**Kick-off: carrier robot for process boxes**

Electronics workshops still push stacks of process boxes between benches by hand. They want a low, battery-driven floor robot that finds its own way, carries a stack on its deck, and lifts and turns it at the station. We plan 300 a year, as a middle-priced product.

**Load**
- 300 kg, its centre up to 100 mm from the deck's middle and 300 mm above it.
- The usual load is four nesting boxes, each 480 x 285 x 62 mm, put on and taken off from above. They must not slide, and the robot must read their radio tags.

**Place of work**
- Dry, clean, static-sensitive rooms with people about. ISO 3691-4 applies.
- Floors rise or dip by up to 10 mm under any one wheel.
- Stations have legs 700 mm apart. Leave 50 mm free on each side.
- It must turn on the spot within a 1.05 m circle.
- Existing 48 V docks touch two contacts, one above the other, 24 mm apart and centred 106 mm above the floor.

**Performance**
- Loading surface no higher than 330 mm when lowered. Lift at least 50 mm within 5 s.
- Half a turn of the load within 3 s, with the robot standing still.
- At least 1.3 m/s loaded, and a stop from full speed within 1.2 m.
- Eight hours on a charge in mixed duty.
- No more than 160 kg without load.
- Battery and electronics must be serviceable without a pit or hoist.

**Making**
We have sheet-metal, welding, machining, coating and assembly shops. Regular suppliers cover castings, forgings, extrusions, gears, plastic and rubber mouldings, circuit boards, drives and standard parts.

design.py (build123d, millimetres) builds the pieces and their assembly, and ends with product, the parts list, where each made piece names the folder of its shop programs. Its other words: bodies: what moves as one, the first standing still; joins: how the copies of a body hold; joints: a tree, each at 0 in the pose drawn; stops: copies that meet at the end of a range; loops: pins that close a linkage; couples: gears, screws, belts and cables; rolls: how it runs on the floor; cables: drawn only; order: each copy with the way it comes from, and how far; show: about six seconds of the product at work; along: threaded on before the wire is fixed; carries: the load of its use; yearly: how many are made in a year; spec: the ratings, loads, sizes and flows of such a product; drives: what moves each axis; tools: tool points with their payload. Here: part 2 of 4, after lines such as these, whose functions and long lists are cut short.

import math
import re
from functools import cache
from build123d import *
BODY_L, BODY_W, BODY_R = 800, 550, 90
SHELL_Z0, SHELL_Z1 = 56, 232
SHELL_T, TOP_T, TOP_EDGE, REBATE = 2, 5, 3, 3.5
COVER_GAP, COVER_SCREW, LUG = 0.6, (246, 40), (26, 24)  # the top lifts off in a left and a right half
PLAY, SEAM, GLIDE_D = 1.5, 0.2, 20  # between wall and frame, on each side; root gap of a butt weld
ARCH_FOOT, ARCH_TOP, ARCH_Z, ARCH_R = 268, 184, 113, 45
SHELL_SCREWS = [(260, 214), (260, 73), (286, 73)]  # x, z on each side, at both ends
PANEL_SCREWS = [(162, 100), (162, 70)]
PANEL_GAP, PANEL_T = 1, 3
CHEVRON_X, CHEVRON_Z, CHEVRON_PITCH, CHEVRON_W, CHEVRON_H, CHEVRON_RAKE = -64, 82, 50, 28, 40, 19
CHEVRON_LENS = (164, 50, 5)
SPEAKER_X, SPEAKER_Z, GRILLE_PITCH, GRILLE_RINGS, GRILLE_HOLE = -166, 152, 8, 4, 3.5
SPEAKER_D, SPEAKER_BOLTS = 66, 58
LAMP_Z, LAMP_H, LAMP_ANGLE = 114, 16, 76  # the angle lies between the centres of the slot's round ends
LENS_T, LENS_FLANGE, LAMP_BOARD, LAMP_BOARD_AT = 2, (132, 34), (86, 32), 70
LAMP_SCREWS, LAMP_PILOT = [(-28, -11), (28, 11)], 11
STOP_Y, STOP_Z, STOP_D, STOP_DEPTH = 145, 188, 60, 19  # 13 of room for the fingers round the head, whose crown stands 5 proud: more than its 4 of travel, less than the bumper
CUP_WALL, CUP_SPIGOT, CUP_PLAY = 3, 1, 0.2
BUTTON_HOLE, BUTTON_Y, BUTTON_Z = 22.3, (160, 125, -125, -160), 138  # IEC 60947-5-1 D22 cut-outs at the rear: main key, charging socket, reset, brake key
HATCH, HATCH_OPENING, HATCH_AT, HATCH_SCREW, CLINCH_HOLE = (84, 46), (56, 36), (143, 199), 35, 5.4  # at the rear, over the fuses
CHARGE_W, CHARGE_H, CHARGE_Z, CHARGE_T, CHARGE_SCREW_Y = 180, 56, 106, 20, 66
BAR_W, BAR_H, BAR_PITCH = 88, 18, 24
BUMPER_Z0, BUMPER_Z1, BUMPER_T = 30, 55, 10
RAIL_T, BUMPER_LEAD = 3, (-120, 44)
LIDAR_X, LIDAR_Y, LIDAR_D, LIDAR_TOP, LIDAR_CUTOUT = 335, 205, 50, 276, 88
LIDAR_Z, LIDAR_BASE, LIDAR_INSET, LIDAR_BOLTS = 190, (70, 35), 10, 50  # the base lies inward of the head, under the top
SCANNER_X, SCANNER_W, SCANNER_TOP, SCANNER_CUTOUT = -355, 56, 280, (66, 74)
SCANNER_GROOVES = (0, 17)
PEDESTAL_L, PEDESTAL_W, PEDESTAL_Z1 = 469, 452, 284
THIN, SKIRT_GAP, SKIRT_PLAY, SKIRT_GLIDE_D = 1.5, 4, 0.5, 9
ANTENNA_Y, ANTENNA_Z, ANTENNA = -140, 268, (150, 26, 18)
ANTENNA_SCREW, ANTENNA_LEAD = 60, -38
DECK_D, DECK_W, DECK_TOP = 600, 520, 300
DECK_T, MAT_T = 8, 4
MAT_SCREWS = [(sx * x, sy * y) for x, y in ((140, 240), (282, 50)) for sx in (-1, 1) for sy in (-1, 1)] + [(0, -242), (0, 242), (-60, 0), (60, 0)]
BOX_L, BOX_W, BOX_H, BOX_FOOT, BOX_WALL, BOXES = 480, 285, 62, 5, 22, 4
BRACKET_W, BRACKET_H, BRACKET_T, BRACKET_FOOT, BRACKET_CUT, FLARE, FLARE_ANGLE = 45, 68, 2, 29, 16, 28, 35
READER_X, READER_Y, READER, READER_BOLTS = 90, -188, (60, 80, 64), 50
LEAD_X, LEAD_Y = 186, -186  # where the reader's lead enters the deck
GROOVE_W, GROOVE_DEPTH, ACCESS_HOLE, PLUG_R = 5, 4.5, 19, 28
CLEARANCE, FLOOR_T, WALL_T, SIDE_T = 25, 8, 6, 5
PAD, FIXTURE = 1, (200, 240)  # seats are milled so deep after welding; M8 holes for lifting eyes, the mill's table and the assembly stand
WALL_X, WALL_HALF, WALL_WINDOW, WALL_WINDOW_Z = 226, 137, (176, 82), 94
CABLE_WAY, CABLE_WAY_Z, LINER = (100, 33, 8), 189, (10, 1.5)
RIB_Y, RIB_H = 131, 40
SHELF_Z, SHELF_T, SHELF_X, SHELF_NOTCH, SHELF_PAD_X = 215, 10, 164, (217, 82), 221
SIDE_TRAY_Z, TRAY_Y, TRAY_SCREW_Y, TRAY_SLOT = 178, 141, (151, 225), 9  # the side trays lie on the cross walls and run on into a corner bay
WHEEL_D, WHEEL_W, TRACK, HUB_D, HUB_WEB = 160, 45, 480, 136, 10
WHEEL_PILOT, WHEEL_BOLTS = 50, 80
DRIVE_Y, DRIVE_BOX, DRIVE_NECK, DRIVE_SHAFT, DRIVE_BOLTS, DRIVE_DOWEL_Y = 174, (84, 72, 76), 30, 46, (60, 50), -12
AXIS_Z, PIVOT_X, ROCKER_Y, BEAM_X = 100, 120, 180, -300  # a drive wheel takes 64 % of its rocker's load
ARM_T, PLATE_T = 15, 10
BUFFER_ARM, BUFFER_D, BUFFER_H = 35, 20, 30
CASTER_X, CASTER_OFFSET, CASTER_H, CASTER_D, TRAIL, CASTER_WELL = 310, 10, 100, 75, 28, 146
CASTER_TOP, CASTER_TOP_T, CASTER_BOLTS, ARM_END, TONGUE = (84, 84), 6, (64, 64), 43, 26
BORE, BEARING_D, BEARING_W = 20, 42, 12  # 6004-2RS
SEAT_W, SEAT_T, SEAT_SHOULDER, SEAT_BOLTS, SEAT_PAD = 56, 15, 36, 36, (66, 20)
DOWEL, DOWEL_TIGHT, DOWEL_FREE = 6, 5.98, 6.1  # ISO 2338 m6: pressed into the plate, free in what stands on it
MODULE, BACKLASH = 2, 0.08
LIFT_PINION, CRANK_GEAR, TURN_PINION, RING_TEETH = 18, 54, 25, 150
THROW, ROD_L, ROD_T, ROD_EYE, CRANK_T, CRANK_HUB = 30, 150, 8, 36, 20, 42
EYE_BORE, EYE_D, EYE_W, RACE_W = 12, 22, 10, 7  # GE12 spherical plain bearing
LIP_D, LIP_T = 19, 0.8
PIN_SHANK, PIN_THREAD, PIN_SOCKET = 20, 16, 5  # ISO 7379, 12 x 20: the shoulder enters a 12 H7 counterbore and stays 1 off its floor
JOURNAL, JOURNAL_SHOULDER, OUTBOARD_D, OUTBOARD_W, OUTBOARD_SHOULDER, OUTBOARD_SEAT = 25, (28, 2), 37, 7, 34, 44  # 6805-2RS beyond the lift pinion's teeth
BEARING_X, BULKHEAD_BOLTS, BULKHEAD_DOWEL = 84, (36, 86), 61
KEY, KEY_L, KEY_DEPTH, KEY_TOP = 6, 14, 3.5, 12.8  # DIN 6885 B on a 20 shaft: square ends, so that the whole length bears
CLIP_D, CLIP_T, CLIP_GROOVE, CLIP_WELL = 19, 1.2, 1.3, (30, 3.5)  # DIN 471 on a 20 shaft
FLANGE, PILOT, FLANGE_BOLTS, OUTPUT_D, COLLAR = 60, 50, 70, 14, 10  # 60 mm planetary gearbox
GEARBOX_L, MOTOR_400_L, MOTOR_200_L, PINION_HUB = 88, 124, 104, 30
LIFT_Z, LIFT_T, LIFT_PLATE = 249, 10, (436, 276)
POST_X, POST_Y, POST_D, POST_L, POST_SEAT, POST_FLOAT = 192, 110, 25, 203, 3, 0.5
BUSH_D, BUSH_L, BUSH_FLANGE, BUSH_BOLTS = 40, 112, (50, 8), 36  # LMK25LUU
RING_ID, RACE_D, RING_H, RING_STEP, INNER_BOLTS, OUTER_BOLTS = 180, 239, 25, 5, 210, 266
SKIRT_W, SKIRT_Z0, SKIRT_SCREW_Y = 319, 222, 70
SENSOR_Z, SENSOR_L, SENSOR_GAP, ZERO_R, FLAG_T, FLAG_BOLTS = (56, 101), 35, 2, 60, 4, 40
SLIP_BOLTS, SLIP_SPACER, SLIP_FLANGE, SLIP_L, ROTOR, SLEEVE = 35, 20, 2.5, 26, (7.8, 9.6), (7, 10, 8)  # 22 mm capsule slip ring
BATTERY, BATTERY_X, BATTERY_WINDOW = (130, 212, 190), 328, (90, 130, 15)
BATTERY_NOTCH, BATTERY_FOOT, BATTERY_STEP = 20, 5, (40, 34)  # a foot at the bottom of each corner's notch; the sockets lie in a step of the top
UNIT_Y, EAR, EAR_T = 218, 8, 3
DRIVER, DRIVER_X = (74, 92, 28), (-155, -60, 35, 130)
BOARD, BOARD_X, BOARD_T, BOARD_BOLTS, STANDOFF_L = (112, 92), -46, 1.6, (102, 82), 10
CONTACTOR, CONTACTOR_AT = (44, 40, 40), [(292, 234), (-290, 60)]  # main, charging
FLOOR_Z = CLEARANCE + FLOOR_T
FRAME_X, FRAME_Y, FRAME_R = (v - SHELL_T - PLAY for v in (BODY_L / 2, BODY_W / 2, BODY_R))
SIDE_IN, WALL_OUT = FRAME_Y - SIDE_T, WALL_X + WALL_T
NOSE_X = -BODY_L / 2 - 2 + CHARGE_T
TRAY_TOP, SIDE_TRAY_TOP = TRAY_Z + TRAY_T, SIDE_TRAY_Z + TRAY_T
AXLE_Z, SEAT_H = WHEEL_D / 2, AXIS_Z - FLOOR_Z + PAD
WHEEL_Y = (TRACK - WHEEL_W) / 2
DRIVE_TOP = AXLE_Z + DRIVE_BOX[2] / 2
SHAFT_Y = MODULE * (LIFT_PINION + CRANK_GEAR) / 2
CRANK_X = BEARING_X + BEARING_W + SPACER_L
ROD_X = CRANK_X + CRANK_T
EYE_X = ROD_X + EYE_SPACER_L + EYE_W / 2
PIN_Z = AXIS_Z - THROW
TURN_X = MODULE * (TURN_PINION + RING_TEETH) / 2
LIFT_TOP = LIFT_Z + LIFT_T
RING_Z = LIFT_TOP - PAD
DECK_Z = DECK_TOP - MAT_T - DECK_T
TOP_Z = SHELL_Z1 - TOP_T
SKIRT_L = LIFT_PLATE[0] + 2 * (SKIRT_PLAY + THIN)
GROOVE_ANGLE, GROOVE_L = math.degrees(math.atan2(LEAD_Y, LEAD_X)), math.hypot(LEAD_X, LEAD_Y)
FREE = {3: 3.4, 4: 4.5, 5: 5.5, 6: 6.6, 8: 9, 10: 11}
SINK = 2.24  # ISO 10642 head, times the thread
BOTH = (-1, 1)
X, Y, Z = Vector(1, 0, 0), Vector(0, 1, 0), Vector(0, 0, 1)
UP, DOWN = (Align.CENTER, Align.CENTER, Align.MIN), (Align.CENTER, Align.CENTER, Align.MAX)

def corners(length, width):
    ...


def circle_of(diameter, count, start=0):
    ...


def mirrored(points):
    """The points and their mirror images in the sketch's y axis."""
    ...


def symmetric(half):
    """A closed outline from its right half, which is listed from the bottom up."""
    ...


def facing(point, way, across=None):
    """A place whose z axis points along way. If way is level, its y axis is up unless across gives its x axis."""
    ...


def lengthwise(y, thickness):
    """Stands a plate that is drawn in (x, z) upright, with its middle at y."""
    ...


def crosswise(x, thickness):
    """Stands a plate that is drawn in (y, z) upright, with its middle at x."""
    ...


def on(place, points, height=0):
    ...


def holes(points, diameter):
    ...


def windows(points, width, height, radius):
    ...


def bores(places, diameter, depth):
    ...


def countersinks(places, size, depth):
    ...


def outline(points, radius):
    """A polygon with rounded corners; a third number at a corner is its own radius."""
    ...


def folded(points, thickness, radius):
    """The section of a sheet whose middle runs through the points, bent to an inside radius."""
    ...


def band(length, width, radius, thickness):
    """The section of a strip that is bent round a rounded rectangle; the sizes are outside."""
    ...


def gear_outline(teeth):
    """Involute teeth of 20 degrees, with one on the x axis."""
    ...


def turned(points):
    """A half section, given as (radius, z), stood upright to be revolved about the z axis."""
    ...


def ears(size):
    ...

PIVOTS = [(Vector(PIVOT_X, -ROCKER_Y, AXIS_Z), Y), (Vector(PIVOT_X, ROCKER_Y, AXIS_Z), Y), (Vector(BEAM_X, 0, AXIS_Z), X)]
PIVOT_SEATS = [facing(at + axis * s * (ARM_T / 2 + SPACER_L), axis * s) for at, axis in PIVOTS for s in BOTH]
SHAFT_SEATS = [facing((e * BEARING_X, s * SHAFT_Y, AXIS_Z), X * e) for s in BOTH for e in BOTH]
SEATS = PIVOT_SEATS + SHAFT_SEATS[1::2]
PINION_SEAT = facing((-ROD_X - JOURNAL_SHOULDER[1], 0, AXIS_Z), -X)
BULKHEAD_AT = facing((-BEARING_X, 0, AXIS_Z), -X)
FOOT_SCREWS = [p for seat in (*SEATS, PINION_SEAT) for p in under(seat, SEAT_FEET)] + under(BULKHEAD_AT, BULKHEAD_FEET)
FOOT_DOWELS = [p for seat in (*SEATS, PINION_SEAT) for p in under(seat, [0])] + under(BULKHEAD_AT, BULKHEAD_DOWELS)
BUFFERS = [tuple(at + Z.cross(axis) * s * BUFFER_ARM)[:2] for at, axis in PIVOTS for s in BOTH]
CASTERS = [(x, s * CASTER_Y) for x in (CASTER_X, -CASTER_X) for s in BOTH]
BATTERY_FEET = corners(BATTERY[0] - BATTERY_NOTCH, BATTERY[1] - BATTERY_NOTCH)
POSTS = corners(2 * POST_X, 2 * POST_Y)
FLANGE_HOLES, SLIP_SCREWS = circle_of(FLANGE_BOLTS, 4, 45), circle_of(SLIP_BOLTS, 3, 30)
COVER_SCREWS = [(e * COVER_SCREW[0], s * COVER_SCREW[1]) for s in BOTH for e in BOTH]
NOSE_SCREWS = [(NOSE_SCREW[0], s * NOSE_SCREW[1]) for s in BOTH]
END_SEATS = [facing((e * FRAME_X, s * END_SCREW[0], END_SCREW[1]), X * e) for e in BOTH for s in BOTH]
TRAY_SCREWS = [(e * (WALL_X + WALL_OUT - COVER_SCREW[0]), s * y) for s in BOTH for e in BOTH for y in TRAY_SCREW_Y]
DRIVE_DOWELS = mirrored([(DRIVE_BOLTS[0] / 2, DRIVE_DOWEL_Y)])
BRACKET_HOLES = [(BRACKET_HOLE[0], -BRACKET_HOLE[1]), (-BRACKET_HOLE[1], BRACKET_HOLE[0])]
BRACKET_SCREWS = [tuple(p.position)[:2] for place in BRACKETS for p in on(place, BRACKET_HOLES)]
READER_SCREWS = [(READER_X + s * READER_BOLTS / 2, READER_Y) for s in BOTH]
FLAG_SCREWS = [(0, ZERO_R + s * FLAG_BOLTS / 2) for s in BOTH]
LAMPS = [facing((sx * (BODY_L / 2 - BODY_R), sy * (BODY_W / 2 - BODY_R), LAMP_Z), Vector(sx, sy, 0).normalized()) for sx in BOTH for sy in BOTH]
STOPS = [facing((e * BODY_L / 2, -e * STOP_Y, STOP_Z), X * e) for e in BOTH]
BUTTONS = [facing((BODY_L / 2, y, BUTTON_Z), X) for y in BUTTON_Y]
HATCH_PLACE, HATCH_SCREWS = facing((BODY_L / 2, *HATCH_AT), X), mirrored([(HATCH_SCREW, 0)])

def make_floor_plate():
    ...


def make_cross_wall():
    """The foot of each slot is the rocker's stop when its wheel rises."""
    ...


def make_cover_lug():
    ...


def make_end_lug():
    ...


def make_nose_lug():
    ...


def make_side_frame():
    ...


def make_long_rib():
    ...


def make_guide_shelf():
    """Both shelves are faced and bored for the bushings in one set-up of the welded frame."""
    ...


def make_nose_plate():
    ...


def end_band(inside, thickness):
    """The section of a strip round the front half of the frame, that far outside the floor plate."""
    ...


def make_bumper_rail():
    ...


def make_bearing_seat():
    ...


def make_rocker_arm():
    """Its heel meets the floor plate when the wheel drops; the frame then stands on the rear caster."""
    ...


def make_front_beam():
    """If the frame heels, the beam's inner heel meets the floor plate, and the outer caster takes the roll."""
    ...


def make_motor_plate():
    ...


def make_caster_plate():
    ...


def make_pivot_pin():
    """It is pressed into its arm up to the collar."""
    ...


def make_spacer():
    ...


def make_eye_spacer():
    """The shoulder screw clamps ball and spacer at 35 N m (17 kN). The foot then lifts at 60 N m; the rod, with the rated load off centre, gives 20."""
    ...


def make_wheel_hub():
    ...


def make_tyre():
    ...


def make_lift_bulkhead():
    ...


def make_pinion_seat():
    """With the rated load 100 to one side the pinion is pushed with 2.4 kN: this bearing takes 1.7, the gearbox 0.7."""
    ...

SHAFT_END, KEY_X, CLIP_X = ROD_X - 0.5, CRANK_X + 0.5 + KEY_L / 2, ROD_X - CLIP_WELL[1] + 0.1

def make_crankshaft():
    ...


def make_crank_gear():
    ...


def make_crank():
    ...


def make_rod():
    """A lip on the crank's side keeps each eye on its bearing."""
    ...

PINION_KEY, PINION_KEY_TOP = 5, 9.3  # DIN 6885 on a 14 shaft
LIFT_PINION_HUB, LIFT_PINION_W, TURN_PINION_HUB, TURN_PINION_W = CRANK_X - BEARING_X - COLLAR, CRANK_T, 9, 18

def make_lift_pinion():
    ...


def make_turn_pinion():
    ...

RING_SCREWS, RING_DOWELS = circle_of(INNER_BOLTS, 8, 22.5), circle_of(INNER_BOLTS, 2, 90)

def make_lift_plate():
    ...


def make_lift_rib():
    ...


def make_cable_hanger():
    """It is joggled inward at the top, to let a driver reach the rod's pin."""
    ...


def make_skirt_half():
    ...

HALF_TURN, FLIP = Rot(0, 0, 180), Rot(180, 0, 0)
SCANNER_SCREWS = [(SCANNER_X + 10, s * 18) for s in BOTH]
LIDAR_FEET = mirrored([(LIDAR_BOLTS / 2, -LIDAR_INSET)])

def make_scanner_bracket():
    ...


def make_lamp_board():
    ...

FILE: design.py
# ---------------------------------------------------------------- covers
def arch(inset=0):
    """The arch in each side of the shell, or a line that far inside it."""
    slope = math.atan2(ARCH_Z - SHELL_Z0, ARCH_FOOT - ARCH_TOP)
    return ARCH_FOOT - inset / math.sin(slope), ARCH_TOP - inset * math.tan(slope / 2), ARCH_Z - inset


GRILLE = [(0, 0)] + [p for k in range(1, GRILLE_RINGS + 1) for p in circle_of(2 * k * GRILLE_PITCH, 6 * k, 90)]


def lamp_slot():
    """The cutter for a corner lamp's slot, in the lens's own frame."""
    with BuildPart() as cutter:
        with BuildSketch(Plane.YZ.rotated((0, -LAMP_ANGLE / 2, 0))):
            with Locations((0, BODY_R)):
                Rectangle(LAMP_H, 10)
        revolve(axis=Axis.Y, revolution_arc=LAMP_ANGLE)
        with Locations(*[Rot(0, s * LAMP_ANGLE / 2, 0) * Pos(0, 0, BODY_R) for s in BOTH]):
            Cylinder(LAMP_H / 2, 10)
    return cutter.part


def make_shell_wall():
    foot, top, z = arch()
    with BuildPart() as part:
        extrude(Pos(0, 0, SHELL_Z0) * band(BODY_L, BODY_W, BODY_R, SHELL_T), SHELL_Z1 - TOP_EDGE - SHELL_Z0)
        with Locations((BODY_L / 2, 0, 0)):  # the seam lies at the rear
            Box(10, SEAM, SHELL_Z1, align=UP, mode=Mode.SUBTRACT)
        with BuildSketch(Plane.XZ):
            add(outline(symmetric([(foot + 25, 0, 0), (foot + 25, SHELL_Z0, 0), (foot, SHELL_Z0), (top, z)]), ARCH_R))
            with Locations(*mirrored(SHELL_SCREWS)):
                Circle(FREE[5] / 2)
        extrude(amount=BODY_W, both=True, mode=Mode.SUBTRACT)
        bores(on(facing((SPEAKER_X, -BODY_W / 2, SPEAKER_Z), -Y), GRILLE), GRILLE_HOLE, SHELL_T)
        with BuildSketch(Plane.YZ.offset(-BODY_L / 2)):
            with Locations((0, CHARGE_Z)):
                RectangleRounded(CHARGE_W + 1, CHARGE_H + 1, 2.5)
        extrude(amount=SHELL_T, mode=Mode.SUBTRACT)
        with BuildSketch(Plane(HATCH_PLACE)):
            RectangleRounded(*HATCH_OPENING, 5)
            with Locations(*HATCH_SCREWS):
                Circle(CLINCH_HOLE / 2)
        extrude(amount=-SHELL_T, mode=Mode.SUBTRACT)
        bores(STOPS, STOP_D + 2 * CUP_SPIGOT + CUP_PLAY, SHELL_T)
        bores([place * Pos(0, 0, PLAY + SHELL_T) for place in END_SEATS], FREE[5], SHELL_T)
        bores(BUTTONS, BUTTON_HOLE, SHELL_T)
        with Locations(*LAMPS):
            add(lamp_slot(), mode=Mode.SUBTRACT)
    return part.part


def make_fuse_hatch():
    with BuildPart() as part:
        with BuildSketch():
            RectangleRounded(*HATCH, 6)
            holes(HATCH_SCREWS, FREE[4])
        extrude(amount=SHELL_T)
    return part.part


def halve(side):
    """Keeps the left or the right half. The joint lies behind the front scanner and at the rear."""
    split(bisect_by=Plane((0, side * COVER_GAP / 2, 0), z_dir=Y * side))


def top_cover(side):
    with BuildPart() as part:
        with BuildSketch():
            RectangleRounded(BODY_L, BODY_W, BODY_R)
            windows([(0, 0)], PEDESTAL_L, PEDESTAL_W, 2 + THIN)
            windows([(SCANNER_X, 0)], *SCANNER_CUTOUT, 8)
            holes([(e * LIDAR_X, -e * LIDAR_Y) for e in BOTH], LIDAR_CUTOUT)
            holes(COVER_SCREWS + NOSE_SCREWS, FREE[6])
        extrude(amount=TOP_T)
        fillet(part.faces().sort_by(Axis.Z)[-1].outer_wire().edges(), TOP_EDGE)
        extrude(band(BODY_L, BODY_W, BODY_R, REBATE), TOP_T - TOP_EDGE, mode=Mode.SUBTRACT)  # takes the wall's upper edge
        halve(side)
    return part.part


def make_left_top():
    return top_cover(-1)


def make_right_top():
    return top_cover(1)


def make_side_panel():
    (foot, top, z), half = arch(PANEL_GAP), CHEVRON_H / 2
    chevron = outline([(0, 0), (CHEVRON_RAKE, -half), (CHEVRON_RAKE + CHEVRON_W, -half), (CHEVRON_W, 0), (CHEVRON_RAKE + CHEVRON_W, half), (CHEVRON_RAKE, half)], 1)
    with BuildPart() as part:
        with BuildSketch():
            add(outline(symmetric([(foot, SHELL_Z0, 1), (top, z, ARCH_R - PANEL_GAP)]), 0))
            with Locations(*[(CHEVRON_X + k * CHEVRON_PITCH, CHEVRON_Z) for k in range(3)]):
                add(chevron, mode=Mode.SUBTRACT)
            holes(mirrored(PANEL_SCREWS), FREE[5])
        extrude(amount=PANEL_T)
    return part.part


CHEVRON_MID = CHEVRON_X + CHEVRON_PITCH + (CHEVRON_W + CHEVRON_RAKE) / 2


def make_chevron_lens():
    with BuildPart() as part:
        with BuildSketch():
            RectangleRounded(*CHEVRON_LENS[:2], 2)
        extrude(amount=CHEVRON_LENS[2])
    return part.part


LENS_R, LENS_DRAFT = BODY_R - SHELL_T - 0.1, 0.7
LENS_L = 2 * math.floor(LENS_R * math.sin(math.radians(LAMP_ANGLE / 2) + LAMP_H / 2 / BODY_R) - 0.5)


def lens_drum(radius):
    return Rot(90, 0, 0) * Cylinder(radius, 2 * LAMP_BOARD_AT, mode=Mode.PRIVATE)


def lens_cap(length, height, corner, radius, draft):
    with BuildPart() as solid:
        with BuildSketch(Plane.XY.offset(50)):
            RectangleRounded(length, height, corner)
        extrude(amount=45, taper=draft)
        add(lens_drum(radius), mode=Mode.INTERSECT)
    return solid.part


def lens_hollow():
    return lens_cap(LENS_L - 2 * LENS_T, LAMP_H - 2 * LENS_T, LAMP_H / 2 - 0.2 - LENS_T, BODY_R + 0.5 - LENS_T, LENS_DRAFT)


def make_corner_lens():
    with BuildPart() as part:
        add(lens_cap(*LENS_FLANGE, 3, LENS_R, 0))
        add(lens_cap(LENS_L, LAMP_H, LAMP_H / 2 - 0.2, BODY_R + 0.5, LENS_DRAFT))
        add([lens_drum(LENS_R - LENS_T), lens_hollow()], mode=Mode.SUBTRACT)
        with BuildPart():  # bosses for the lamp board
            with Locations(*on(Pos(), LAMP_SCREWS, LAMP_BOARD_AT)):
                Cone(2.9, 3.2, 16, align=UP)
            add(lens_drum(LENS_R - LENS_T / 2), mode=Mode.INTERSECT)
        with Locations(*on(Pos(), LAMP_SCREWS, LAMP_BOARD_AT)):
            Cone(1.27, 1.13, LAMP_PILOT, align=UP, mode=Mode.SUBTRACT)
    return part.part


def make_stop_cup():
    """Its spigot ends flush with the wall's outside, at z = 0; its shoulder is welded to the inside."""
    bore, hole, back = STOP_D / 2, BUTTON_HOLE / 2, -STOP_DEPTH - CUP_WALL
    with BuildPart() as part:
        revolve(turned([(hole, -STOP_DEPTH), (bore, -STOP_DEPTH), (bore, 0), (bore + CUP_SPIGOT, 0), (bore + CUP_SPIGOT, -SHELL_T), (bore + CUP_WALL, -SHELL_T),
                        (bore + CUP_WALL, back + 0.5), (bore + CUP_WALL - 0.5, back), (hole, back)]), Axis.Z)
    return part.part


ANTENNA_AT = facing((-PEDESTAL_L / 2, ANTENNA_Y, ANTENNA_Z), -X)
ANTENNA_HOLES = mirrored([(ANTENNA_SCREW, 0)])


def make_pedestal_half():
    with BuildPart() as part:
        extrude(Pos(0, 0, TOP_Z) * band(PEDESTAL_L, PEDESTAL_W, 2 + THIN, THIN), PEDESTAL_Z1 - THIN - TOP_Z)
        halve(-1)
        bores(on(ANTENNA_AT, ANTENNA_HOLES), CLINCH_HOLE, THIN)
        bores(on(ANTENNA_AT, [(-ANTENNA_LEAD, 0)]), 10, THIN)
    return part.part


def make_pedestal_lid():
    with BuildPart() as part:
        with BuildSketch():
            RectangleRounded(PEDESTAL_L, PEDESTAL_W, 2 + THIN)
            windows([(0, 0)], SKIRT_L + 2 * SKIRT_GAP, SKIRT_W + 2 * SKIRT_GAP, 6)
        extrude(amount=THIN)
        halve(-1)
    return part.part


# ---------------------------------------------------------------- deck
DECK_SCREWS, LEAD_SLOT = circle_of(OUTER_BOLTS, 8, 22.5), (20, 6)
PLUG_AT = (LEAD_X * PLUG_R / GROOVE_L, LEAD_Y * PLUG_R / GROOVE_L)


def deck_outline():
    """It turns between a station's legs, and clears the battery when turned across."""
    with BuildSketch() as face:
        Circle(DECK_D / 2)
        Rectangle(BODY_L, DECK_W, mode=Mode.INTERSECT)
    return face.sketch


def make_deck_plate():
    with BuildPart() as part:
        with BuildSketch():
            add(deck_outline())
            holes([(0, 0)], SLEEVE[1])
            holes(MAT_SCREWS, 4)
            holes(BRACKET_SCREWS + FLAG_SCREWS, 5)
        extrude(amount=DECK_T)
        countersinks(on(Pos(), DECK_SCREWS, DECK_T), 8, DECK_T)
        countersinks([facing((x, y, 0), -Z) for x, y in READER_SCREWS], 4, DECK_T)  # flush underneath, where they pass over the turn pinion and the skirt
        with BuildSketch(Plane.XY.offset(DECK_T)):  # the reader's lead runs to a plug beside the slip ring
            with Locations(PLUG_AT):
                Circle(ACCESS_HOLE / 2)
            with Locations(Vector(PLUG_AT) / 2):
                SlotCenterToCenter(PLUG_R, SLEEVE[1], rotation=GROOVE_ANGLE)
            with Locations((LEAD_X / 2, LEAD_Y / 2)):
                SlotCenterToCenter(GROOVE_L, GROOVE_W, rotation=GROOVE_ANGLE)
        extrude(amount=-GROOVE_DEPTH, mode=Mode.SUBTRACT)
    return part.part


def make_deck_mat():
    with BuildPart() as part:
        with BuildSketch():
            add(deck_outline())
            holes(BRACKET_SCREWS, FREE[5])
            holes(READER_SCREWS, FREE[4])
            holes([PLUG_AT, *DECK_SCREWS], ACCESS_HOLE)  # plug and screws are reached with the mat on
            with Locations(Rot(0, 0, GROOVE_ANGLE) * Pos(GROOVE_L - 6, 0)):
                SlotOverall(*LEAD_SLOT, mode=Mode.SUBTRACT)
        extrude(amount=MAT_T)
        countersinks(on(Pos(), MAT_SCREWS, MAT_T), 4, MAT_T)
    return part.part


def make_box_bracket():
    t, root, a = BRACKET_T, 3 * BRACKET_T, math.radians(FLARE_ANGLE)
    section = folded([(-BRACKET_FOOT, t / 2), (-t / 2, t / 2), (-t / 2, BRACKET_H), (-t / 2 - FLARE * math.sin(a), BRACKET_H + FLARE * math.cos(a))], t, t)
    with BuildPart() as leg:
        extrude(Plane.YZ.offset(root) * section, BRACKET_W - root, dir=X)
        across = leg.edges().filter_by(lambda edge: abs(edge.length - t) < 0.01)
        fillet([*across.sort_by(Axis.Y)[:2], *across.sort_by(Axis.Z)[-2:]], 3)
        bores(on(Pos(), BRACKET_HOLES[:1], t), FREE[6], t)
        extrude(outline([(root - 1, -BRACKET_FOOT - 1), (root + BRACKET_CUT + 1, -BRACKET_FOOT - 1), (root - 1, BRACKET_CUT + 1 - BRACKET_FOOT)], 0), t, mode=Mode.SUBTRACT)  # keeps the foot within the deck's circle
    with BuildPart() as part:
        extrude(Pos(0, 0, root) * folded([(root, -t / 2), (-t / 2, -t / 2), (-t / 2, root)], t, t), BRACKET_H - root - 3, dir=Z)
        add(leg.part)
        add(leg.part.mirror(Plane((0, 0, 0), z_dir=(1, -1, 0))))
    return part.part


# ---------------------------------------------------------------- bought: fasteners and bearings
def screw(size, length, head, socket, top):
    """A shank from z = 0 down under the given head section, with a hexagon socket."""
    r = size / 2
    with BuildPart() as part:
        revolve(turned([(0, -length), (r - 0.1 * size, -length), (r, 0.1 * size - length), *head, (0, top)]), Axis.Z)
        with BuildSketch(Plane.XY.offset(top)):
            RegularPolygon(socket / 2, 6, major_radius=False)
        extrude(amount=-0.4 * size, mode=Mode.SUBTRACT)
    return part.part


@cache
def cap_screw(size, length):
    r, socket = {3: (2.75, 2.5), 4: (3.5, 3), 5: (4.25, 4), 6: (5, 5), 8: (6.5, 6), 10: (8, 8)}[size]
    return screw(size, length, [(size / 2, 0), (r, 0), (r, 0.9 * size), (r - 0.1 * size, size)], socket, size)


@cache
def button_screw(size, length):
    r, high = 0.95 * size, 0.55 * size
    return screw(size, length, [(size / 2, 0), (r, 0), (r, 0.15 * high), (0.74 * r, 0.68 * high), (0.4 * r, high)], {3: 2, 4: 2.5, 5: 3}[size], high)


@cache
def flat_screw(size, length):
    r = SINK * size / 2
    return screw(size, length, [(size / 2, size / 2 - r), (r, 0)], {4: 2.5, 8: 5}[size], 0)


def make_shoulder_screw():
    return screw(10, PIN_SHANK + PIN_THREAD, [(5, -PIN_SHANK), (EYE_BORE / 2 - 0.02, -PIN_SHANK), (EYE_BORE / 2 - 0.02, 0), (9, 0), (9, 8), (8, 9)], 6, 9)


def make_set_screw():
    return screw(4, 6, [(2, 0)], 2, 0)


def make_tapping_screw():
    return screw(2.9, 9.5, [(1.45, 0), (2.75, 0), (2.75, 1.3), (1.8, 2.4)], 2, 2.4)


def tube(inside, outside, length):
    with BuildPart() as part:
        Cylinder(outside / 2, length, align=UP)
        Hole(inside / 2)
    return part.part


def make_dowel():
    with BuildPart() as part:
        Cylinder(DOWEL / 2, 16, align=UP)
        chamfer(part.edges().filter_by(GeomType.CIRCLE), 0.6)
    return part.part


def nut(size, flats, high):
    with BuildPart() as part:
        with BuildSketch():
            RegularPolygon(flats / 2, 6, major_radius=False)
            holes([(0, 0)], size)
        extrude(amount=high)
    return part.part


def make_clinch_nut():
    with BuildPart() as part:
        revolve(turned([(2, -0.9), (2.7, -0.9), (2.7, 0), (3.95, 0), (3.95, 2), (2, 2)]), Axis.Z)
    return part.part


def make_key():
    with BuildPart() as part:
        with BuildSketch():
            Rectangle(KEY_L, KEY)
        extrude(amount=KEY)
    return part.part


def make_circlip():
    lugs = [(CLIP_D / 2 + 2, s * 3) for s in BOTH]
    with BuildPart() as part:
        with BuildSketch():
            with Locations((-0.6, 0)):
                Circle(CLIP_D / 2 + 2)
            with Locations(*lugs):
                Circle(2.1)
            holes(lugs, 2)
            holes([(0, 0)], CLIP_D)
            Rectangle(CLIP_D, 2, align=(Align.MIN, Align.CENTER), mode=Mode.SUBTRACT)
        extrude(amount=CLIP_T)
    return part.part


def make_edge_liner():
    with BuildPart() as part:
        extrude(band(CABLE_WAY[0] - 0.1, CABLE_WAY[1] - 0.1, CABLE_WAY[2] - 0.05, LINER[1]), LINER[0])
    return part.part


def make_glide(diameter, thickness, screw):  # a thin wall slides over its bevel, springs to size and is screwed down on it
    with BuildPart() as part:
        Cone(diameter / 2, diameter / 2 - 3 * thickness, thickness, align=UP)
        Hole(FREE[screw] / 2)
    return part.part


def make_eye_ball():
    with BuildPart() as part:
        Sphere(9)
        Box(EYE_D, EYE_D, EYE_W, mode=Mode.INTERSECT)
        Hole(EYE_BORE / 2)
    return part.part


def make_eye_race():
    with BuildPart() as part:
        Cylinder(EYE_D / 2, RACE_W)
        Sphere(9.06, mode=Mode.SUBTRACT)
    return part.part


def make_post():
    with BuildPart() as part:
        Cylinder(POST_D / 2 - 0.01, POST_L, align=DOWN)
        chamfer(part.edges().filter_by(GeomType.CIRCLE), 1)
        bores([Pos()], 10, 24)
    return part.part


def make_linear_bushing():
    side, high = BUSH_FLANGE
    with BuildPart() as part:
        with BuildSketch():
            RectangleRounded(side, side, 5)
            holes(corners(BUSH_BOLTS, BUSH_BOLTS), FREE[5])
        extrude(amount=high)
        Cylinder(BUSH_D / 2, BUSH_L - high, align=DOWN)
        Hole(POST_D / 2 + 0.02)
    return part.part


def make_slewing_inner():
    with BuildPart() as part:
        add(tube(RING_ID, RACE_D - 1, RING_H))
        with Locations(*on(Pos(), RING_SCREWS, RING_H)):
            CounterBoreHole(FREE[8] / 2, 7, 9)
        bores([facing((x, y, 0), -Z) for x, y in RING_DOWELS], DOWEL_FREE, 10)
    return part.part


def make_slewing_outer():
    with BuildPart() as part:
        Cylinder(MODULE * RING_TEETH / 2 - 4, RING_H, align=UP)
        extrude(Pos(0, 0, 3) * gear_outline(RING_TEETH), RING_H - 5)
        Hole(RACE_D / 2)
        bores(on(Pos(), DECK_SCREWS, RING_H), 8, 20)
    return part.part


def make_buffer():
    with BuildPart() as part:
        Cylinder(BUFFER_D / 2, BUFFER_H, align=UP)
        Cylinder(3, FLOOR_T, align=DOWN)
    return part.part


# ---------------------------------------------------------------- bought: drives and casters
def barrel(side, start, length, corner=8):
    with BuildSketch(Plane.XY.offset(start)) as section:
        Rectangle(side, side)
        chamfer(section.vertices(), corner)
    return extrude(section.sketch, length, mode=Mode.PRIVATE)


def motor_plugs(length):
    return [(0, FLANGE / 2 + 5, length - z) for z in (42, 14)]  # power and brake; encoder


@cache
def servo_motor(length):
    """Flange at z = 0, then stator, brake and encoder cap."""
    with BuildPart() as part:
        add([barrel(FLANGE, 0, 8, 3), barrel(FLANGE, 8, length - 65), barrel(FLANGE - 2, length - 57, 1), barrel(FLANGE, length - 56, 30), barrel(FLANGE - 4, length - 26, 26)])
        with Locations(*motor_plugs(length)):
            Box(18, 16, 18)
    return part.part


def make_planetary_gearbox():
    """Output face at z = 0, pilot toward +z."""
    with BuildPart() as part:
        add([barrel(FLANGE, -20, 20, 3), barrel(FLANGE, -GEARBOX_L, 24, 3)])
        Cylinder(FLANGE / 2 - 0.5, GEARBOX_L, align=DOWN)
        Cylinder(PILOT / 2 - 0.02, 3, align=UP)
        bores([Pos(0, 0, 3)], 17.2, 20)
        bores(on(Pos(), FLANGE_HOLES), 5, 12)
    return part.part


def make_planetary_output():
    with BuildPart() as part:
        revolve(turned([(0, -16.9), (8.5, -16.9), (8.5, COLLAR), (OUTPUT_D / 2 - 0.01, COLLAR), (OUTPUT_D / 2 - 0.01, 34), (OUTPUT_D / 2 - 1, 35), (0, 35)]), Axis.Z)
        with BuildSketch(Plane.YZ):
            with Locations((0, 22.5)):
                SlotOverall(23, PINION_KEY - 0.04, rotation=90)
        extrude(amount=9)
    return part.part


def make_drive_gearbox():
    """Right-angle gearbox about the axle, which points to +y; the motor's flange lies toward -x. It mounts either way up."""
    length, width, height = DRIVE_BOX
    with BuildPart() as part:
        Box(length, width, height)
        chamfer(part.edges().filter_by(Axis.Y), 4)
        with Locations(facing((-length / 2, 0, 0), -X)):
            Cylinder(FLANGE / 2 - 1, DRIVE_NECK, align=UP)
            add(barrel(FLANGE, DRIVE_NECK - 14, 14, 3))
        bores([facing((0, width / 2, 0), Y)], DRIVE_SHAFT + 0.2, 20)
        bores(on(Pos(), corners(*DRIVE_BOLTS), height / 2), FREE[8], height)
        bores([facing((x, y, s * height / 2), Z * s) for s in BOTH for x, y in DRIVE_DOWELS], DOWEL + 0.02, 10)
    return part.part


HUB_FACE = WHEEL_Y - DRIVE_Y - DRIVE_BOX[1] / 2


def make_drive_output():
    with BuildPart() as part:
        revolve(turned([(0, -HUB_FACE - 19.9), (DRIVE_SHAFT / 2, -HUB_FACE - 19.9), (DRIVE_SHAFT / 2, 0.5 - HUB_FACE), (46, 0.5 - HUB_FACE), (46, 0), (WHEEL_PILOT / 2 - 0.02, 0), (WHEEL_PILOT / 2 - 0.02, 7), (WHEEL_PILOT / 2 - 1, 8), (0, 8)]), Axis.Z)
        bores(on(Pos(), circle_of(WHEEL_BOLTS, 8)), 5, HUB_FACE)
    return part.part


def make_caster_top():
    with BuildPart() as part:
        with BuildSketch():
            RectangleRounded(*CASTER_TOP, 8)
            holes(corners(*CASTER_BOLTS), FREE[8])
        extrude(amount=-CASTER_TOP_T)
        Cylinder(30, 10, align=DOWN)
        Cylinder(12, 20, align=DOWN)
    return part.part


def make_caster_fork():
    axle = CASTER_D / 2 - CASTER_H
    with BuildPart() as part:
        with Locations((0, 0, -10.1)):
            Cylinder(32, 12, align=DOWN)
        bores([Pos(0, 0, -10)], 24.2, 10.1)
        for s in BOTH:
            extrude(Plane.XZ.offset(s * 22) * outline([(-18, -20, 0), (TRAIL - 8, axle - 13), (TRAIL + 14, axle - 13), (18, -20, 0)], 8), 3, dir=Y * -s)
        with Locations(facing((TRAIL, 0, axle), Y)):
            Cylinder(6, 50)
    return part.part


def make_caster_wheel():
    r = CASTER_D / 2
    half = [(16, 1.5), (r, 1.5, 6), (r, 21, 6), (24, 21), (24, 18), (11, 18), (11, 21.9), (6.1, 21.9)]
    with BuildPart() as part:
        revolve(turned([(u, -v, *rest) for u, v, *rest in reversed(half)] + half), Axis.Z)
    return part.part


# ---------------------------------------------------------------- bought: electrics
PLUG = 8
DRIVER_PLUGS = [(-25, 9), (0, 9), (25, 9), (-13, 21), (13, 21)]  # supply, motor and brake, encoder, CAN and torque-off in and out
CONTROLLER_PLUGS = [(u, z) for z in (10, 26) for u in range(-65, 66, 26)]
SWITCH_PLUGS = [(u, z) for z in (7, 19) for u in (-19, 0, 19)]
SAFETY_PLUGS = [(15, 12), (15, 28)]  # inputs; outputs and supply
CONVERTER_PLUGS = [(-24, 20), (24, 20)]  # out and remote-on, in
CONTACTOR_PLUGS = [(u, z) for z in (9, 22) for u in (-13, 13)]  # coil and mirror contact, second lug of the battery's pole; the load's pole, the battery's pole
FUSE_PLUGS = [(u, z) for z in (9, 22) for u in (-17, 0, 17)] + [(0, 35)]  # minus out, converter, charging socket; plus out, battery plus, battery minus; precharge
BUS_PLUGS = [(u, z) for z in (9, 22) for u in (-22.5, -7.5, 7.5, 22.5)]


def housed(size, plugs, fins=0):
    """A cased unit with two mounting ears and keyed sockets, given as (x, z), on its -y face."""
    length, width, height = size
    with BuildPart() as part:
        with BuildSketch():
            RectangleRounded(length + 2 * EAR + 2, min(width, 30), 3)
            holes(ears(size), FREE[4])
        extrude(amount=EAR_T)
        with BuildSketch():
            RectangleRounded(length, width, 2)
        extrude(amount=height)
        with Locations(*[(u, -width / 2, z) for u, z in plugs]):
            Box(12, 2 * PLUG, 9)
        if fins:
            with Locations((0, 0, height)), GridLocations(length / (fins + 1), 1, fins, 1):
                Box(3, width - 16, 3, align=DOWN, mode=Mode.SUBTRACT)
    return part.part


BATTERY_PLUGS = [(u, 171) for u in (-43, -23, 2, 27)]  # plus, minus, management link, key
BATTERY_PANEL = (BATTERY[0], BATTERY[1] - 2 * BATTERY_STEP[0])

def make_battery():
    """Its plugs and its four screws are reached from above, and nothing stands out of its footprint."""
    (length, width, height), (wide, long, corner) = BATTERY, BATTERY_WINDOW
    with BuildPart() as part:
        Box(length, width, height, align=UP)
        fillet(part.edges().filter_by(Axis.Z), 3)
        with BuildSketch():  # drops into the floor's window
            RectangleRounded(wide - 1, long - 1, corner)
        extrude(amount=-4)
        chamfer(part.edges().group_by(Axis.Z)[0], 2)
        with BuildSketch(Plane.XY.offset(BATTERY_FOOT)), Locations(*corners(length, width)):
            RectangleRounded(2 * BATTERY_NOTCH, 2 * BATTERY_NOTCH, 6)
        extrude(amount=height, mode=Mode.SUBTRACT)
        bores(on(Pos(), BATTERY_FEET, BATTERY_FOOT), FREE[6] + 0.4, BATTERY_FOOT)
        with Locations((0, 0, height)):
            Box(40, 110, 14, align=DOWN, mode=Mode.SUBTRACT)
            Box(14, 110, 6, align=DOWN)  # carrying handle
        with Locations((0, width / 2, height)):
            Box(length, 2 * BATTERY_STEP[0], BATTERY_STEP[1], align=DOWN, mode=Mode.SUBTRACT)
        with Locations(*[(u, BATTERY_PANEL[1] / 2, z) for u, z in BATTERY_PLUGS]):
            Box(16, 2 * PLUG, 16)
    return part.part


LIDAR_PLUGS = [(u, -LIDAR_INSET - LIDAR_BASE[0] / 2, 16) for u in (-12, 12)]  # supply and safety outputs; Ethernet


def make_lidar():
    with BuildPart() as part:
        with BuildSketch(), Locations((0, -LIDAR_INSET)):
            RectangleRounded(LIDAR_BASE[0], LIDAR_BASE[0], 6)
        extrude(amount=LIDAR_BASE[1])
        Cylinder(LIDAR_D / 2 - 0.5, LIDAR_TOP - LIDAR_Z, align=UP)
        fillet(part.edges().group_by(Axis.Z)[-1], 5)
        with Locations(*[facing(at, -Y) for at in LIDAR_PLUGS]):
            Cylinder(6, PLUG, align=UP)
        bores([facing((x, y, 0), -Z) for x, y in LIDAR_FEET], 4, 8)
    return part.part


SCANNER_H, WINDOW_Z, WINDOW_X, SCANNER_CAP = SCANNER_TOP - TRAY_TOP, SHELL_Z1 - TRAY_TOP, -14, 8


def make_scanner_housing():
    with BuildPart() as part:
        with BuildSketch():
            RectangleRounded(SCANNER_W, SCANNER_W, 4)
            windows([(u, s * SCANNER_W / 2) for u in SCANNER_GROOVES for s in BOTH], 7, 4, 1)
        extrude(amount=SCANNER_H - SCANNER_CAP)
        with Locations((WINDOW_X, 0, WINDOW_Z)):
            Box(SCANNER_W, SCANNER_W, SCANNER_H, align=(Align.MAX, Align.CENTER, Align.MIN), mode=Mode.SUBTRACT)
        with Locations(facing((SCANNER_W / 2, 0, 38), X)):
            Cylinder(6, PLUG, align=UP)
        bores([facing((x - SCANNER_X, y, 0), -Z) for x, y in SCANNER_SCREWS], 4, 8)
    return part.part


def make_scanner_window():
    with BuildPart() as part:
        with BuildSketch(Plane.XY.offset(WINDOW_Z)):
            RectangleRounded(SCANNER_W, SCANNER_W, 13)
        extrude(amount=SCANNER_H - WINDOW_Z)
        with Locations((WINDOW_X, 0, SCANNER_H - SCANNER_CAP)):
            Box(SCANNER_W, SCANNER_W + 2, SCANNER_H, align=(Align.MIN, Align.CENTER, Align.MAX), mode=Mode.SUBTRACT)
    return part.part


BAR_STUDS = [(s * 20, s * BAR_PITCH / 2) for s in (1, -1)]


def make_charge_block():
    with BuildPart() as part:
        with BuildSketch():
            RectangleRounded(CHARGE_W, CHARGE_H, 2)
            holes(mirrored([(CHARGE_SCREW_Y, 0)]), FREE[5])
            holes(BAR_STUDS, 6.2)
        extrude(amount=CHARGE_T)
        with BuildSketch(Plane.XY.offset(CHARGE_T)):
            with Locations(*mirrored([(CHARGE_SCREW_Y, 0)])):
                RectangleRounded(30, 30, 4)
        extrude(amount=-10, mode=Mode.SUBTRACT)
        with Locations(*[(0, s * BAR_PITCH / 2, CHARGE_T) for s in BOTH]):
            Box(BAR_W, BAR_H, 4, align=DOWN, mode=Mode.SUBTRACT)
    return part.part


def make_charge_bar():
    with BuildPart() as part:
        with Locations((0, BAR_PITCH / 2, CHARGE_T + 0.5)):
            Box(BAR_W, BAR_H, 4.5, align=DOWN)
        with Locations((*BAR_STUDS[0], CHARGE_T)):
            Cylinder(3, CHARGE_T + 10, align=DOWN)
    return part.part


def make_bumper_edge():
    with BuildPart() as part:
        extrude(end_band(RAIL_T, BUMPER_T), BUMPER_Z1 - BUMPER_Z0)
        rims = [part.edges().group_by(Axis.Z)[k] for k in (0, -1)]
        outside = lambda p: math.hypot(max(-p.X - FRAME_X + FRAME_R, 0), max(abs(p.Y) - FRAME_Y + FRAME_R, 0)) > FRAME_R + RAIL_T + BUMPER_T - 1
        fillet([e for rim in rims for e in rim if outside(e @ 0.5)], 7)
    return part.part


BUTTON_L = 32


def panel_button(head):
    """A 22 mm panel device: the panel's face at z = 0, the threaded barrel below it."""
    with BuildPart() as part:
        revolve(turned([(0, -BUTTON_L), (10, -BUTTON_L), (10, -14), (11, -14), (11, 0), (14, 0), *head]), Axis.Z)
    return part.part


def make_stop_button():
    return panel_button([(14, 8), (10, 8), (10, 14), (17, 14), (17, 21, 3), (8, 24), (0, 24)])


def make_push_button():
    return panel_button([(14, 2), (12, 3), (9, 3), (9, 2), (0, 2)])


def make_key_switch():
    with BuildPart() as part:
        add(panel_button([(14, 3), (11, 6), (0, 6)]))
        with Locations((0, 0, 6)):
            Box(2, 9, 5, align=DOWN, mode=Mode.SUBTRACT)
    return part.part


def make_charging_socket():
    with BuildPart() as part:
        add(panel_button([(14, 4), (12, 6), (0, 6)]))
        bores(on(Pos(), mirrored([(4, 0)]), 6), 3, 14)
        bores([Pos(0, 6, 6)], 2.5, 14)  # the plug's pilot pin opens a switch
    return part.part


def make_speaker():
    with BuildPart() as part:
        with BuildSketch():
            RectangleRounded(SPEAKER_BOLTS + 12, SPEAKER_BOLTS + 12, 6)
            holes(corners(SPEAKER_BOLTS, SPEAKER_BOLTS), FREE[4])
        extrude(amount=4)
        revolve(turned([(0, 4), (32, 4), (20, 18), (20, 28), (0, 28)]), Axis.Z)
        Cone(30, 10, 12, align=UP, mode=Mode.SUBTRACT)
    return part.part


def make_antenna():
    with BuildPart() as part:
        with BuildSketch():
            RectangleRounded(*ANTENNA[:2], 2)
        extrude(amount=ANTENNA[2])
        with Locations(*on(Pos(), ANTENNA_HOLES, ANTENNA[2])):
            CounterBoreHole(FREE[4] / 2, 4, ANTENNA[2] - 6)
    return part.part


def make_proximity_switch():
    with BuildPart() as part:
        Cylinder(6, SENSOR_L, align=DOWN)
    return part.part


def make_slip_ring():
    with BuildPart() as part:
        with BuildSketch():
            Circle(22)
            holes(SLIP_SCREWS, FREE[4])
        extrude(amount=SLIP_FLANGE)
        Cylinder(11, SLIP_L, align=DOWN)
        bores([Pos(0, 0, SLIP_FLANGE)], ROTOR[0] + 0.2, 20)
    return part.part


def make_slip_rotor():
    with BuildPart() as part:
        with Locations((0, 0, SLIP_FLANGE + ROTOR[1])):
            Cylinder(ROTOR[0] / 2, ROTOR[1] + 19.9, align=DOWN)
    return part.part


READER_PLUG = (4, 25, 22)  # x, z and length of its M12 plug


def make_tag_reader():
    length, width, height = READER
    with BuildPart() as part:
        with BuildSketch():
            RectangleRounded(length, width, 5)
        extrude(amount=height)
        chamfer(part.edges().group_by(Axis.Z)[-1], 1.5)
        extrude(Pos(0, 0, height - 16) * band(length + 2, width + 2, 6, 1.6), 1, mode=Mode.SUBTRACT)
        with Locations(facing((READER_PLUG[0], -width / 2, READER_PLUG[1]), -Y)):
            add(nut(4, 19, 5))
            Cylinder(7, READER_PLUG[2], align=UP)
        bores([facing((0, s * READER_BOLTS / 2, 0), -Z) for s in BOTH], 4, 10)
    return part.part


def make_led_strip():
    with BuildPart() as part:
        Box(CHEVRON_LENS[0] - 8, 5, 2, align=UP)
    return part.part


# ---------------------------------------------------------------- the load
def make_process_box():
    room = (BOX_L - 2 * BOX_WALL, BOX_W - 2 * BOX_WALL)
    with BuildPart() as part:
        with BuildSketch():
            RectangleRounded(BOX_L, BOX_W, 6)
        extrude(amount=BOX_H)
        chamfer(part.edges().filter_by(Axis.Z, reverse=True), 1)
        with BuildSketch():  # the foot nests in the box below
            RectangleRounded(room[0] - 1, room[1] - 1, 6)
        extrude(amount=-BOX_FOOT)
        with BuildSketch(Plane.XY.offset(BOX_H)):
            RectangleRounded(*room, 6)
        extrude(amount=10 - BOX_H, mode=Mode.SUBTRACT)
        with Locations(*[(0, s * BOX_W / 2, 0) for s in BOTH]):  # finger grips
            Box(345, 24, 22, align=UP, mode=Mode.SUBTRACT)
        with Locations(*[(e * BOX_L / 2, 0, 0) for e in BOTH]):  # label recesses
            Box(12, 145, 42, align=UP, mode=Mode.SUBTRACT)
    return part.part


def make_coil_carrier():
    with BuildPart() as part:
        Box(250, 160, BOX_H - 14, align=UP)
    return part.part


# ---------------------------------------------------------------- places
ENDS = [Pos(), HALF_TURN]
CASTER_PLACES = [Pos(x, y, CASTER_H) * Rot(0, 0, 0 if x > 0 else 90) for x, y in CASTERS]
CASTER_PLATES = [facing((x, y, CASTER_H + PLATE_T * (y < 0)), Z * math.copysign(1, y), X if x > 0 else Y * math.copysign(1, y)) for x, y in CASTERS]
CASTER_AXLES = [(x + TRAIL, y, CASTER_D / 2) for x, y in CASTERS]
WHEELS = [facing((0, s * WHEEL_Y, AXLE_Z), Y * s) for s in BOTH]
DRIVE_MOTORS = [facing((-DRIVE_BOX[0] / 2 - DRIVE_NECK, s * DRIVE_Y, AXLE_Z), -X) for s in BOTH]
BEARINGS = PIVOT_SEATS + SHAFT_SEATS
LIFT_DRIVE, LIFT_MOTOR = facing((-BEARING_X, 0, AXIS_Z), -X, Y), facing((GEARBOX_L - BEARING_X, 0, AXIS_Z), X)
TURN_DRIVE, TURN_MOTOR = Pos(TURN_X, 0, LIFT_Z), facing((TURN_X, 0, LIFT_Z - GEARBOX_L), -Z, X)
RODS = [(e, s * SHAFT_Y) for s in BOTH for e in BOTH]
EYES = [(e, y, z) for z in (PIN_Z, PIN_Z + ROD_L) for e, y in RODS]
POST_SENSORS = [facing((POST_X + POST_D / 2 + SENSOR_GAP, -POST_Y, z), -X) for z in SENSOR_Z]
ZERO_SENSOR, SLIP_PLACE = Pos(0, ZERO_R, DECK_Z - FLAG_T - SENSOR_GAP), Pos(0, 0, LIFT_TOP + SLIP_SPACER)
BOARD_PLACE = Pos(BOARD_X, -UNIT_Y, SIDE_TRAY_Z + STANDOFF_L)
MOTOR_PLATES = [Pos(0, s * DRIVE_Y, DRIVE_TOP) * ENDS[s < 0] for s in BOTH]
SHELL_SEATS = [facing((x, s * FRAME_Y, z), Y * s) for s in BOTH for x, z in mirrored(SHELL_SCREWS)] + END_SEATS
BATTERY_PLACE, SCANNER_PLACE, READER_PLACE = Pos(BATTERY_X, 0, FLOOR_Z), Pos(SCANNER_X, 0, TRAY_TOP), Pos(READER_X, READER_Y, DECK_TOP) * Rot(0, 0, 90)
SPEAKER_PLACE, CHARGE_PLACE = facing((SPEAKER_X, -SIDE_IN, SPEAKER_Z), Y), facing((NOSE_X, 0, CHARGE_Z), -X)
LAMP_BOARDS = [place * Pos(0, 0, LAMP_BOARD_AT - BOARD_T) for place in LAMPS]
STOP_BUTTONS = [place * Pos(0, 0, -STOP_DEPTH) for place in STOPS]
STRIPS = [Pos(CHEVRON_MID, s * (FRAME_Y - CHEVRON_LENS[2] / 2), CHEVRON_Z + CHEVRON_LENS[1] / 2) for s in BOTH]
ANTENNAS = [end * ANTENNA_AT for end in ENDS]
NUT_H = 5

if __name__ == "__main__":
    cross_wall, side_frame, long_rib, guide_shelf, bumper_rail = make_cross_wall(), make_side_frame(), make_long_rib(), make_guide_shelf(), make_bumper_rail()
    seat, arm, motor_plate, caster_plate, pin, spacer = make_bearing_seat(), make_rocker_arm(), make_motor_plate(), make_caster_plate(), make_pivot_pin(), make_spacer()
    hub, tyre, drive_gearbox, drive_output, dowel, buffer = make_wheel_hub(), make_tyre(), make_drive_gearbox(), make_drive_output(), make_dowel(), make_buffer()
    caster_top, caster_fork, caster_wheel, inner_ring, outer_ring = make_caster_top(), make_caster_fork(), make_caster_wheel(), tube(BORE, 27, BEARING_W), tube(27.5, BEARING_D, BEARING_W)
    crankshaft, crank_gear, crank, rod, key, lift_rib = make_crankshaft(), make_crank_gear(), make_crank(), make_rod(), make_key(), make_lift_rib()
    ball, race, shoulder_screw, set_screw, post, bushing = make_eye_ball(), make_eye_race(), make_shoulder_screw(), make_set_screw(), make_post(), make_linear_bushing()
    gearbox, output, sensor, sensor_nut, panel_nut = make_planetary_gearbox(), make_planetary_output(), make_proximity_switch(), nut(12, 18, 6), nut(22, 27, NUT_H)
    driver, contactor, clinch_nut, standoff = housed(DRIVER, DRIVER_PLUGS, fins=9), housed(CONTACTOR, CONTACTOR_PLUGS), make_clinch_nut(), tube(3, 4.2, STANDOFF_L)
    scanner_bracket, lidar, bumper, charge_bar = make_scanner_bracket(), make_lidar(), make_bumper_edge(), make_charge_bar()
    lens, lamp_board, tapping_screw, cup, stop_button, key_switch = make_corner_lens(), make_lamp_board(), make_tapping_screw(), make_stop_cup(), make_stop_button(), make_key_switch()
    panel, chevron_lens, strip, box_bracket, box = make_side_panel(), make_chevron_lens(), make_led_strip(), make_box_bracket(), make_process_box()
    skirt_half, pedestal_half, pedestal_lid, antenna = make_skirt_half(), make_pedestal_half(), make_pedestal_lid(), make_antenna()
    cover_lug, circlip, slip_spacer, eye_spacer, liner = make_cover_lug(), make_circlip(), tube(4.3, 8, SLIP_SPACER), make_eye_spacer(), make_edge_liner()
    glide, skirt_glide, end_lug, nose_lug = make_glide(GLIDE_D, PLAY, 5), make_glide(SKIRT_GLIDE_D, SKIRT_PLAY, 4), make_end_lug(), make_nose_lug()
    assembly = Compound(children=[
        Pos(0, 0, CLEARANCE) * make_floor_plate(),  # Floor plate-1
        *[crosswise(e * (WALL_X + WALL_T / 2), WALL_T) * cross_wall for e in BOTH],  # Cross wall
        *[lengthwise(s * (FRAME_Y - SIDE_T / 2), SIDE_T) * side_frame for s in BOTH],  # Side frame
        *[Pos(0, 0, FLOOR_Z) * lengthwise(s * RIB_Y, WALL_T) * long_rib for s in BOTH],  # Long rib
        *[Pos(0, 0, SHELF_Z + PAD - SHELF_T) * end * guide_shelf for end in ENDS[::-1]],  # Guide shelf
        crosswise(NOSE_X + WALL_T / 2, WALL_T) * make_nose_plate(),  # Nose plate-1
        *[Pos(0, 0, CLEARANCE) * end * bumper_rail for end in ENDS],  # Bumper rail
        *[Pos(x, y, TOP_Z - WALL_T) * ENDS[x < 0] * cover_lug for x, y in COVER_SCREWS],  # Cover lug
        *[Pos(x, y, SIDE_TRAY_Z - WALL_T) * ENDS[x > 0] * cover_lug for x, y in TRAY_SCREWS],  # Cover lug
        *[place * Pos(0, 0, -WALL_T) * Rot(0, 0, 90) * end_lug for place in END_SEATS],  # End lug
        *[Pos(0, 0, CABLE_WAY_Z) * crosswise(e * (WALL_X + WALL_T / 2), LINER[0]) * liner for e in BOTH],  # Edge liner
        *[Pos(x, y, CLEARANCE + 0.5) * dowel for x, y in FOOT_DOWELS],  # Seat dowel
        *[Pos(x, y, FLOOR_Z) * buffer for x, y in BUFFERS],  # Rubber buffer
        *[place * seat for place in SEATS],  # Bearing seat
        *[facing((x, y, CLEARANCE), -Z) * flat_screw(8, 20) for x, y in FOOT_SCREWS],  # Seat screw
        *[place * outer_ring for place in BEARINGS],  # Bearing outer ring
        *[place * inner_ring for place in BEARINGS],  # Bearing inner ring
        *[place * Pos(0, 0, BEARING_W) * spacer for place in SHAFT_SEATS],  # Spacer
        *[facing(at, axis) * pin for at, axis in PIVOTS],  # Pivot pin
        *[lengthwise(s * ROCKER_Y, ARM_T) * arm for s in BOTH],  # Rocker arm
        crosswise(BEAM_X, ARM_T) * make_front_beam(),  # Front beam-1
        *[place * motor_plate for place in MOTOR_PLATES],  # Motor plate
        *[p * dowel for place in MOTOR_PLATES for p in on(place, DRIVE_DOWELS, -8)],  # Drive dowel
        *[place * caster_plate for place in CASTER_PLATES],  # Caster plate
        *[place * caster_top for place in CASTER_PLACES],  # Caster top
        *[Pos(x, y, CASTER_H) * caster_fork for x, y in CASTERS],  # Caster fork
        *[facing(at, Y) * caster_wheel for at in CASTER_AXLES],  # Caster wheel
        *[p * FLIP * cap_screw(8, 16) for place in CASTER_PLACES for p in on(place, corners(*CASTER_BOLTS), -CASTER_TOP_T)],  # Caster screw
        *[facing((0, s * DRIVE_Y, AXLE_Z), Z * s) * drive_gearbox for s in BOTH],  # Drive gearbox
        *[place * servo_motor(MOTOR_400_L) for place in DRIVE_MOTORS],  # Drive motor
        *[place * drive_output for place in WHEELS],  # Drive output
        *[p * FLIP * cap_screw(8, 90) for place in MOTOR_PLATES for p in on(place, corners(*DRIVE_BOLTS), -DRIVE_BOX[2])],  # Drive screw
        *[place * hub for place in WHEELS],  # Wheel hub
        *[place * tyre for place in WHEELS],  # Tyre
        *[p * cap_screw(5, 16) for place in WHEELS for p in on(place, circle_of(WHEEL_BOLTS, 8), HUB_WEB)],  # Wheel screw
        BULKHEAD_AT * make_lift_bulkhead(),  # Lift bulkhead-1
        LIFT_DRIVE * gearbox,  # Lift gearbox-1
        LIFT_MOTOR * servo_motor(MOTOR_400_L),  # Lift motor-1
        LIFT_DRIVE * output,  # Lift output-1
        *[p * cap_screw(5, 25) for p in on(BULKHEAD_AT, FLANGE_HOLES, SEAT_T)],  # Lift drive screw
        LIFT_DRIVE * Pos(0, 0, COLLAR) * make_lift_pinion(),  # Lift pinion-1
        PINION_SEAT * make_pinion_seat(),  # Pinion seat-1
        PINION_SEAT * tube(29.3, OUTBOARD_D, OUTBOARD_W),  # Pinion bearing outer ring-1
        PINION_SEAT * tube(JOURNAL, 28.8, OUTBOARD_W),  # Pinion bearing inner ring-1
        *[place * facing((PINION_HUB / 2, 0, COLLAR + neck / 2), X) * set_screw for place, neck in ((LIFT_DRIVE, LIFT_PINION_HUB), (TURN_DRIVE, TURN_PINION_HUB))],  # Set screw
        *[facing((0, s * SHAFT_Y, AXIS_Z), X, Z) * crankshaft for s in BOTH],  # Crankshaft
        *[Pos(e * KEY_X, y, AXIS_Z + BORE / 2 - KEY_DEPTH) * key for e, y in RODS],  # Key
        *[facing((-CRANK_X, s * SHAFT_Y, AXIS_Z), -X, Z) * crank_gear for s in BOTH],  # Crank gear
        *[facing((-CLIP_X, s * SHAFT_Y, AXIS_Z), -X, Y) * circlip for s in BOTH],  # Circlip
        *[facing((CRANK_X, s * SHAFT_Y, AXIS_Z), X, Z) * crank for s in BOTH],  # Crank
        *[Pos(CRANK_X + CRANK_T / 2, s * SHAFT_Y, AXIS_Z + BORE / 2 - KEY_DEPTH + KEY + 6) * set_screw for s in BOTH],  # Set screw
        *[facing((e * (EYE_X - RACE_W / 2 - LIP_T), y, PIN_Z), X * e) * rod for e, y in RODS],  # Rod
        *[facing((e * EYE_X, y, z), X) * race for e, y, z in EYES],  # Eye race
        *[facing((e * EYE_X, y, z), X) * ball for e, y, z in EYES],  # Eye ball
        *[facing((e * ROD_X, y, z), X * e) * eye_spacer for e, y, z in EYES],  # Eye spacer
        *[facing((e * (EYE_X + EYE_W / 2), y, z), X * e) * shoulder_screw for e, y, z in EYES],  # Shoulder screw
        Pos(0, 0, LIFT_Z) * make_lift_plate(),  # Lift plate-1
        *[end * crosswise(ROD_X - ARM_T / 2, ARM_T) * lift_rib for end in ENDS[::-1]],  # Lift rib
        Pos() * make_cable_hanger(),  # Cable hanger-1
        *[Pos(x, y, LIFT_Z + POST_SEAT) * post for x, y in POSTS],  # Guide post
        *[Pos(x, y, LIFT_TOP) * cap_screw(10, 25) for x, y in POSTS],  # Post screw
        *[Pos(x, y, SHELF_Z) * bushing for x, y in POSTS],  # Linear bushing
        *[p * cap_screw(5, 16) for x, y in POSTS for p in on(Pos(x, y, SHELF_Z), corners(BUSH_BOLTS, BUSH_BOLTS), BUSH_FLANGE[1])],  # Bushing screw
        *[place * sensor for place in (*POST_SENSORS, ZERO_SENSOR)],  # Proximity switch
        *[place * sensor_nut for place in (*[facing((WALL_X, -POST_Y, z), -X) for z in SENSOR_Z], Pos(0, ZERO_R, LIFT_TOP))],  # Switch nut
        TURN_DRIVE * gearbox,  # Turn gearbox-1
        TURN_MOTOR * servo_motor(MOTOR_200_L),  # Turn motor-1
        TURN_DRIVE * output,  # Turn output-1
        *[p * button_screw(5, 20) for p in on(TURN_DRIVE, FLANGE_HOLES, LIFT_T)],  # Turn drive screw
        TURN_DRIVE * Pos(0, 0, COLLAR) * make_turn_pinion(),  # Turn pinion-1
        Pos(0, 0, RING_Z) * make_slewing_inner(),  # Slewing inner ring-1
        Pos(0, 0, RING_Z + RING_STEP) * make_slewing_outer(),  # Slewing gear ring-1
        *[Pos(x, y, RING_Z - 7) * dowel for x, y in RING_DOWELS],  # Ring dowel
        *[Pos(x, y, RING_Z + RING_H - 9) * cap_screw(8, 25) for x, y in RING_SCREWS],  # Ring screw
        *[Pos(x, y, LIFT_TOP) * slip_spacer for x, y in SLIP_SCREWS],  # Slip ring spacer
        SLIP_PLACE * make_slip_ring(),  # Slip ring-1
        SLIP_PLACE * make_slip_rotor(),  # Slip ring rotor-1
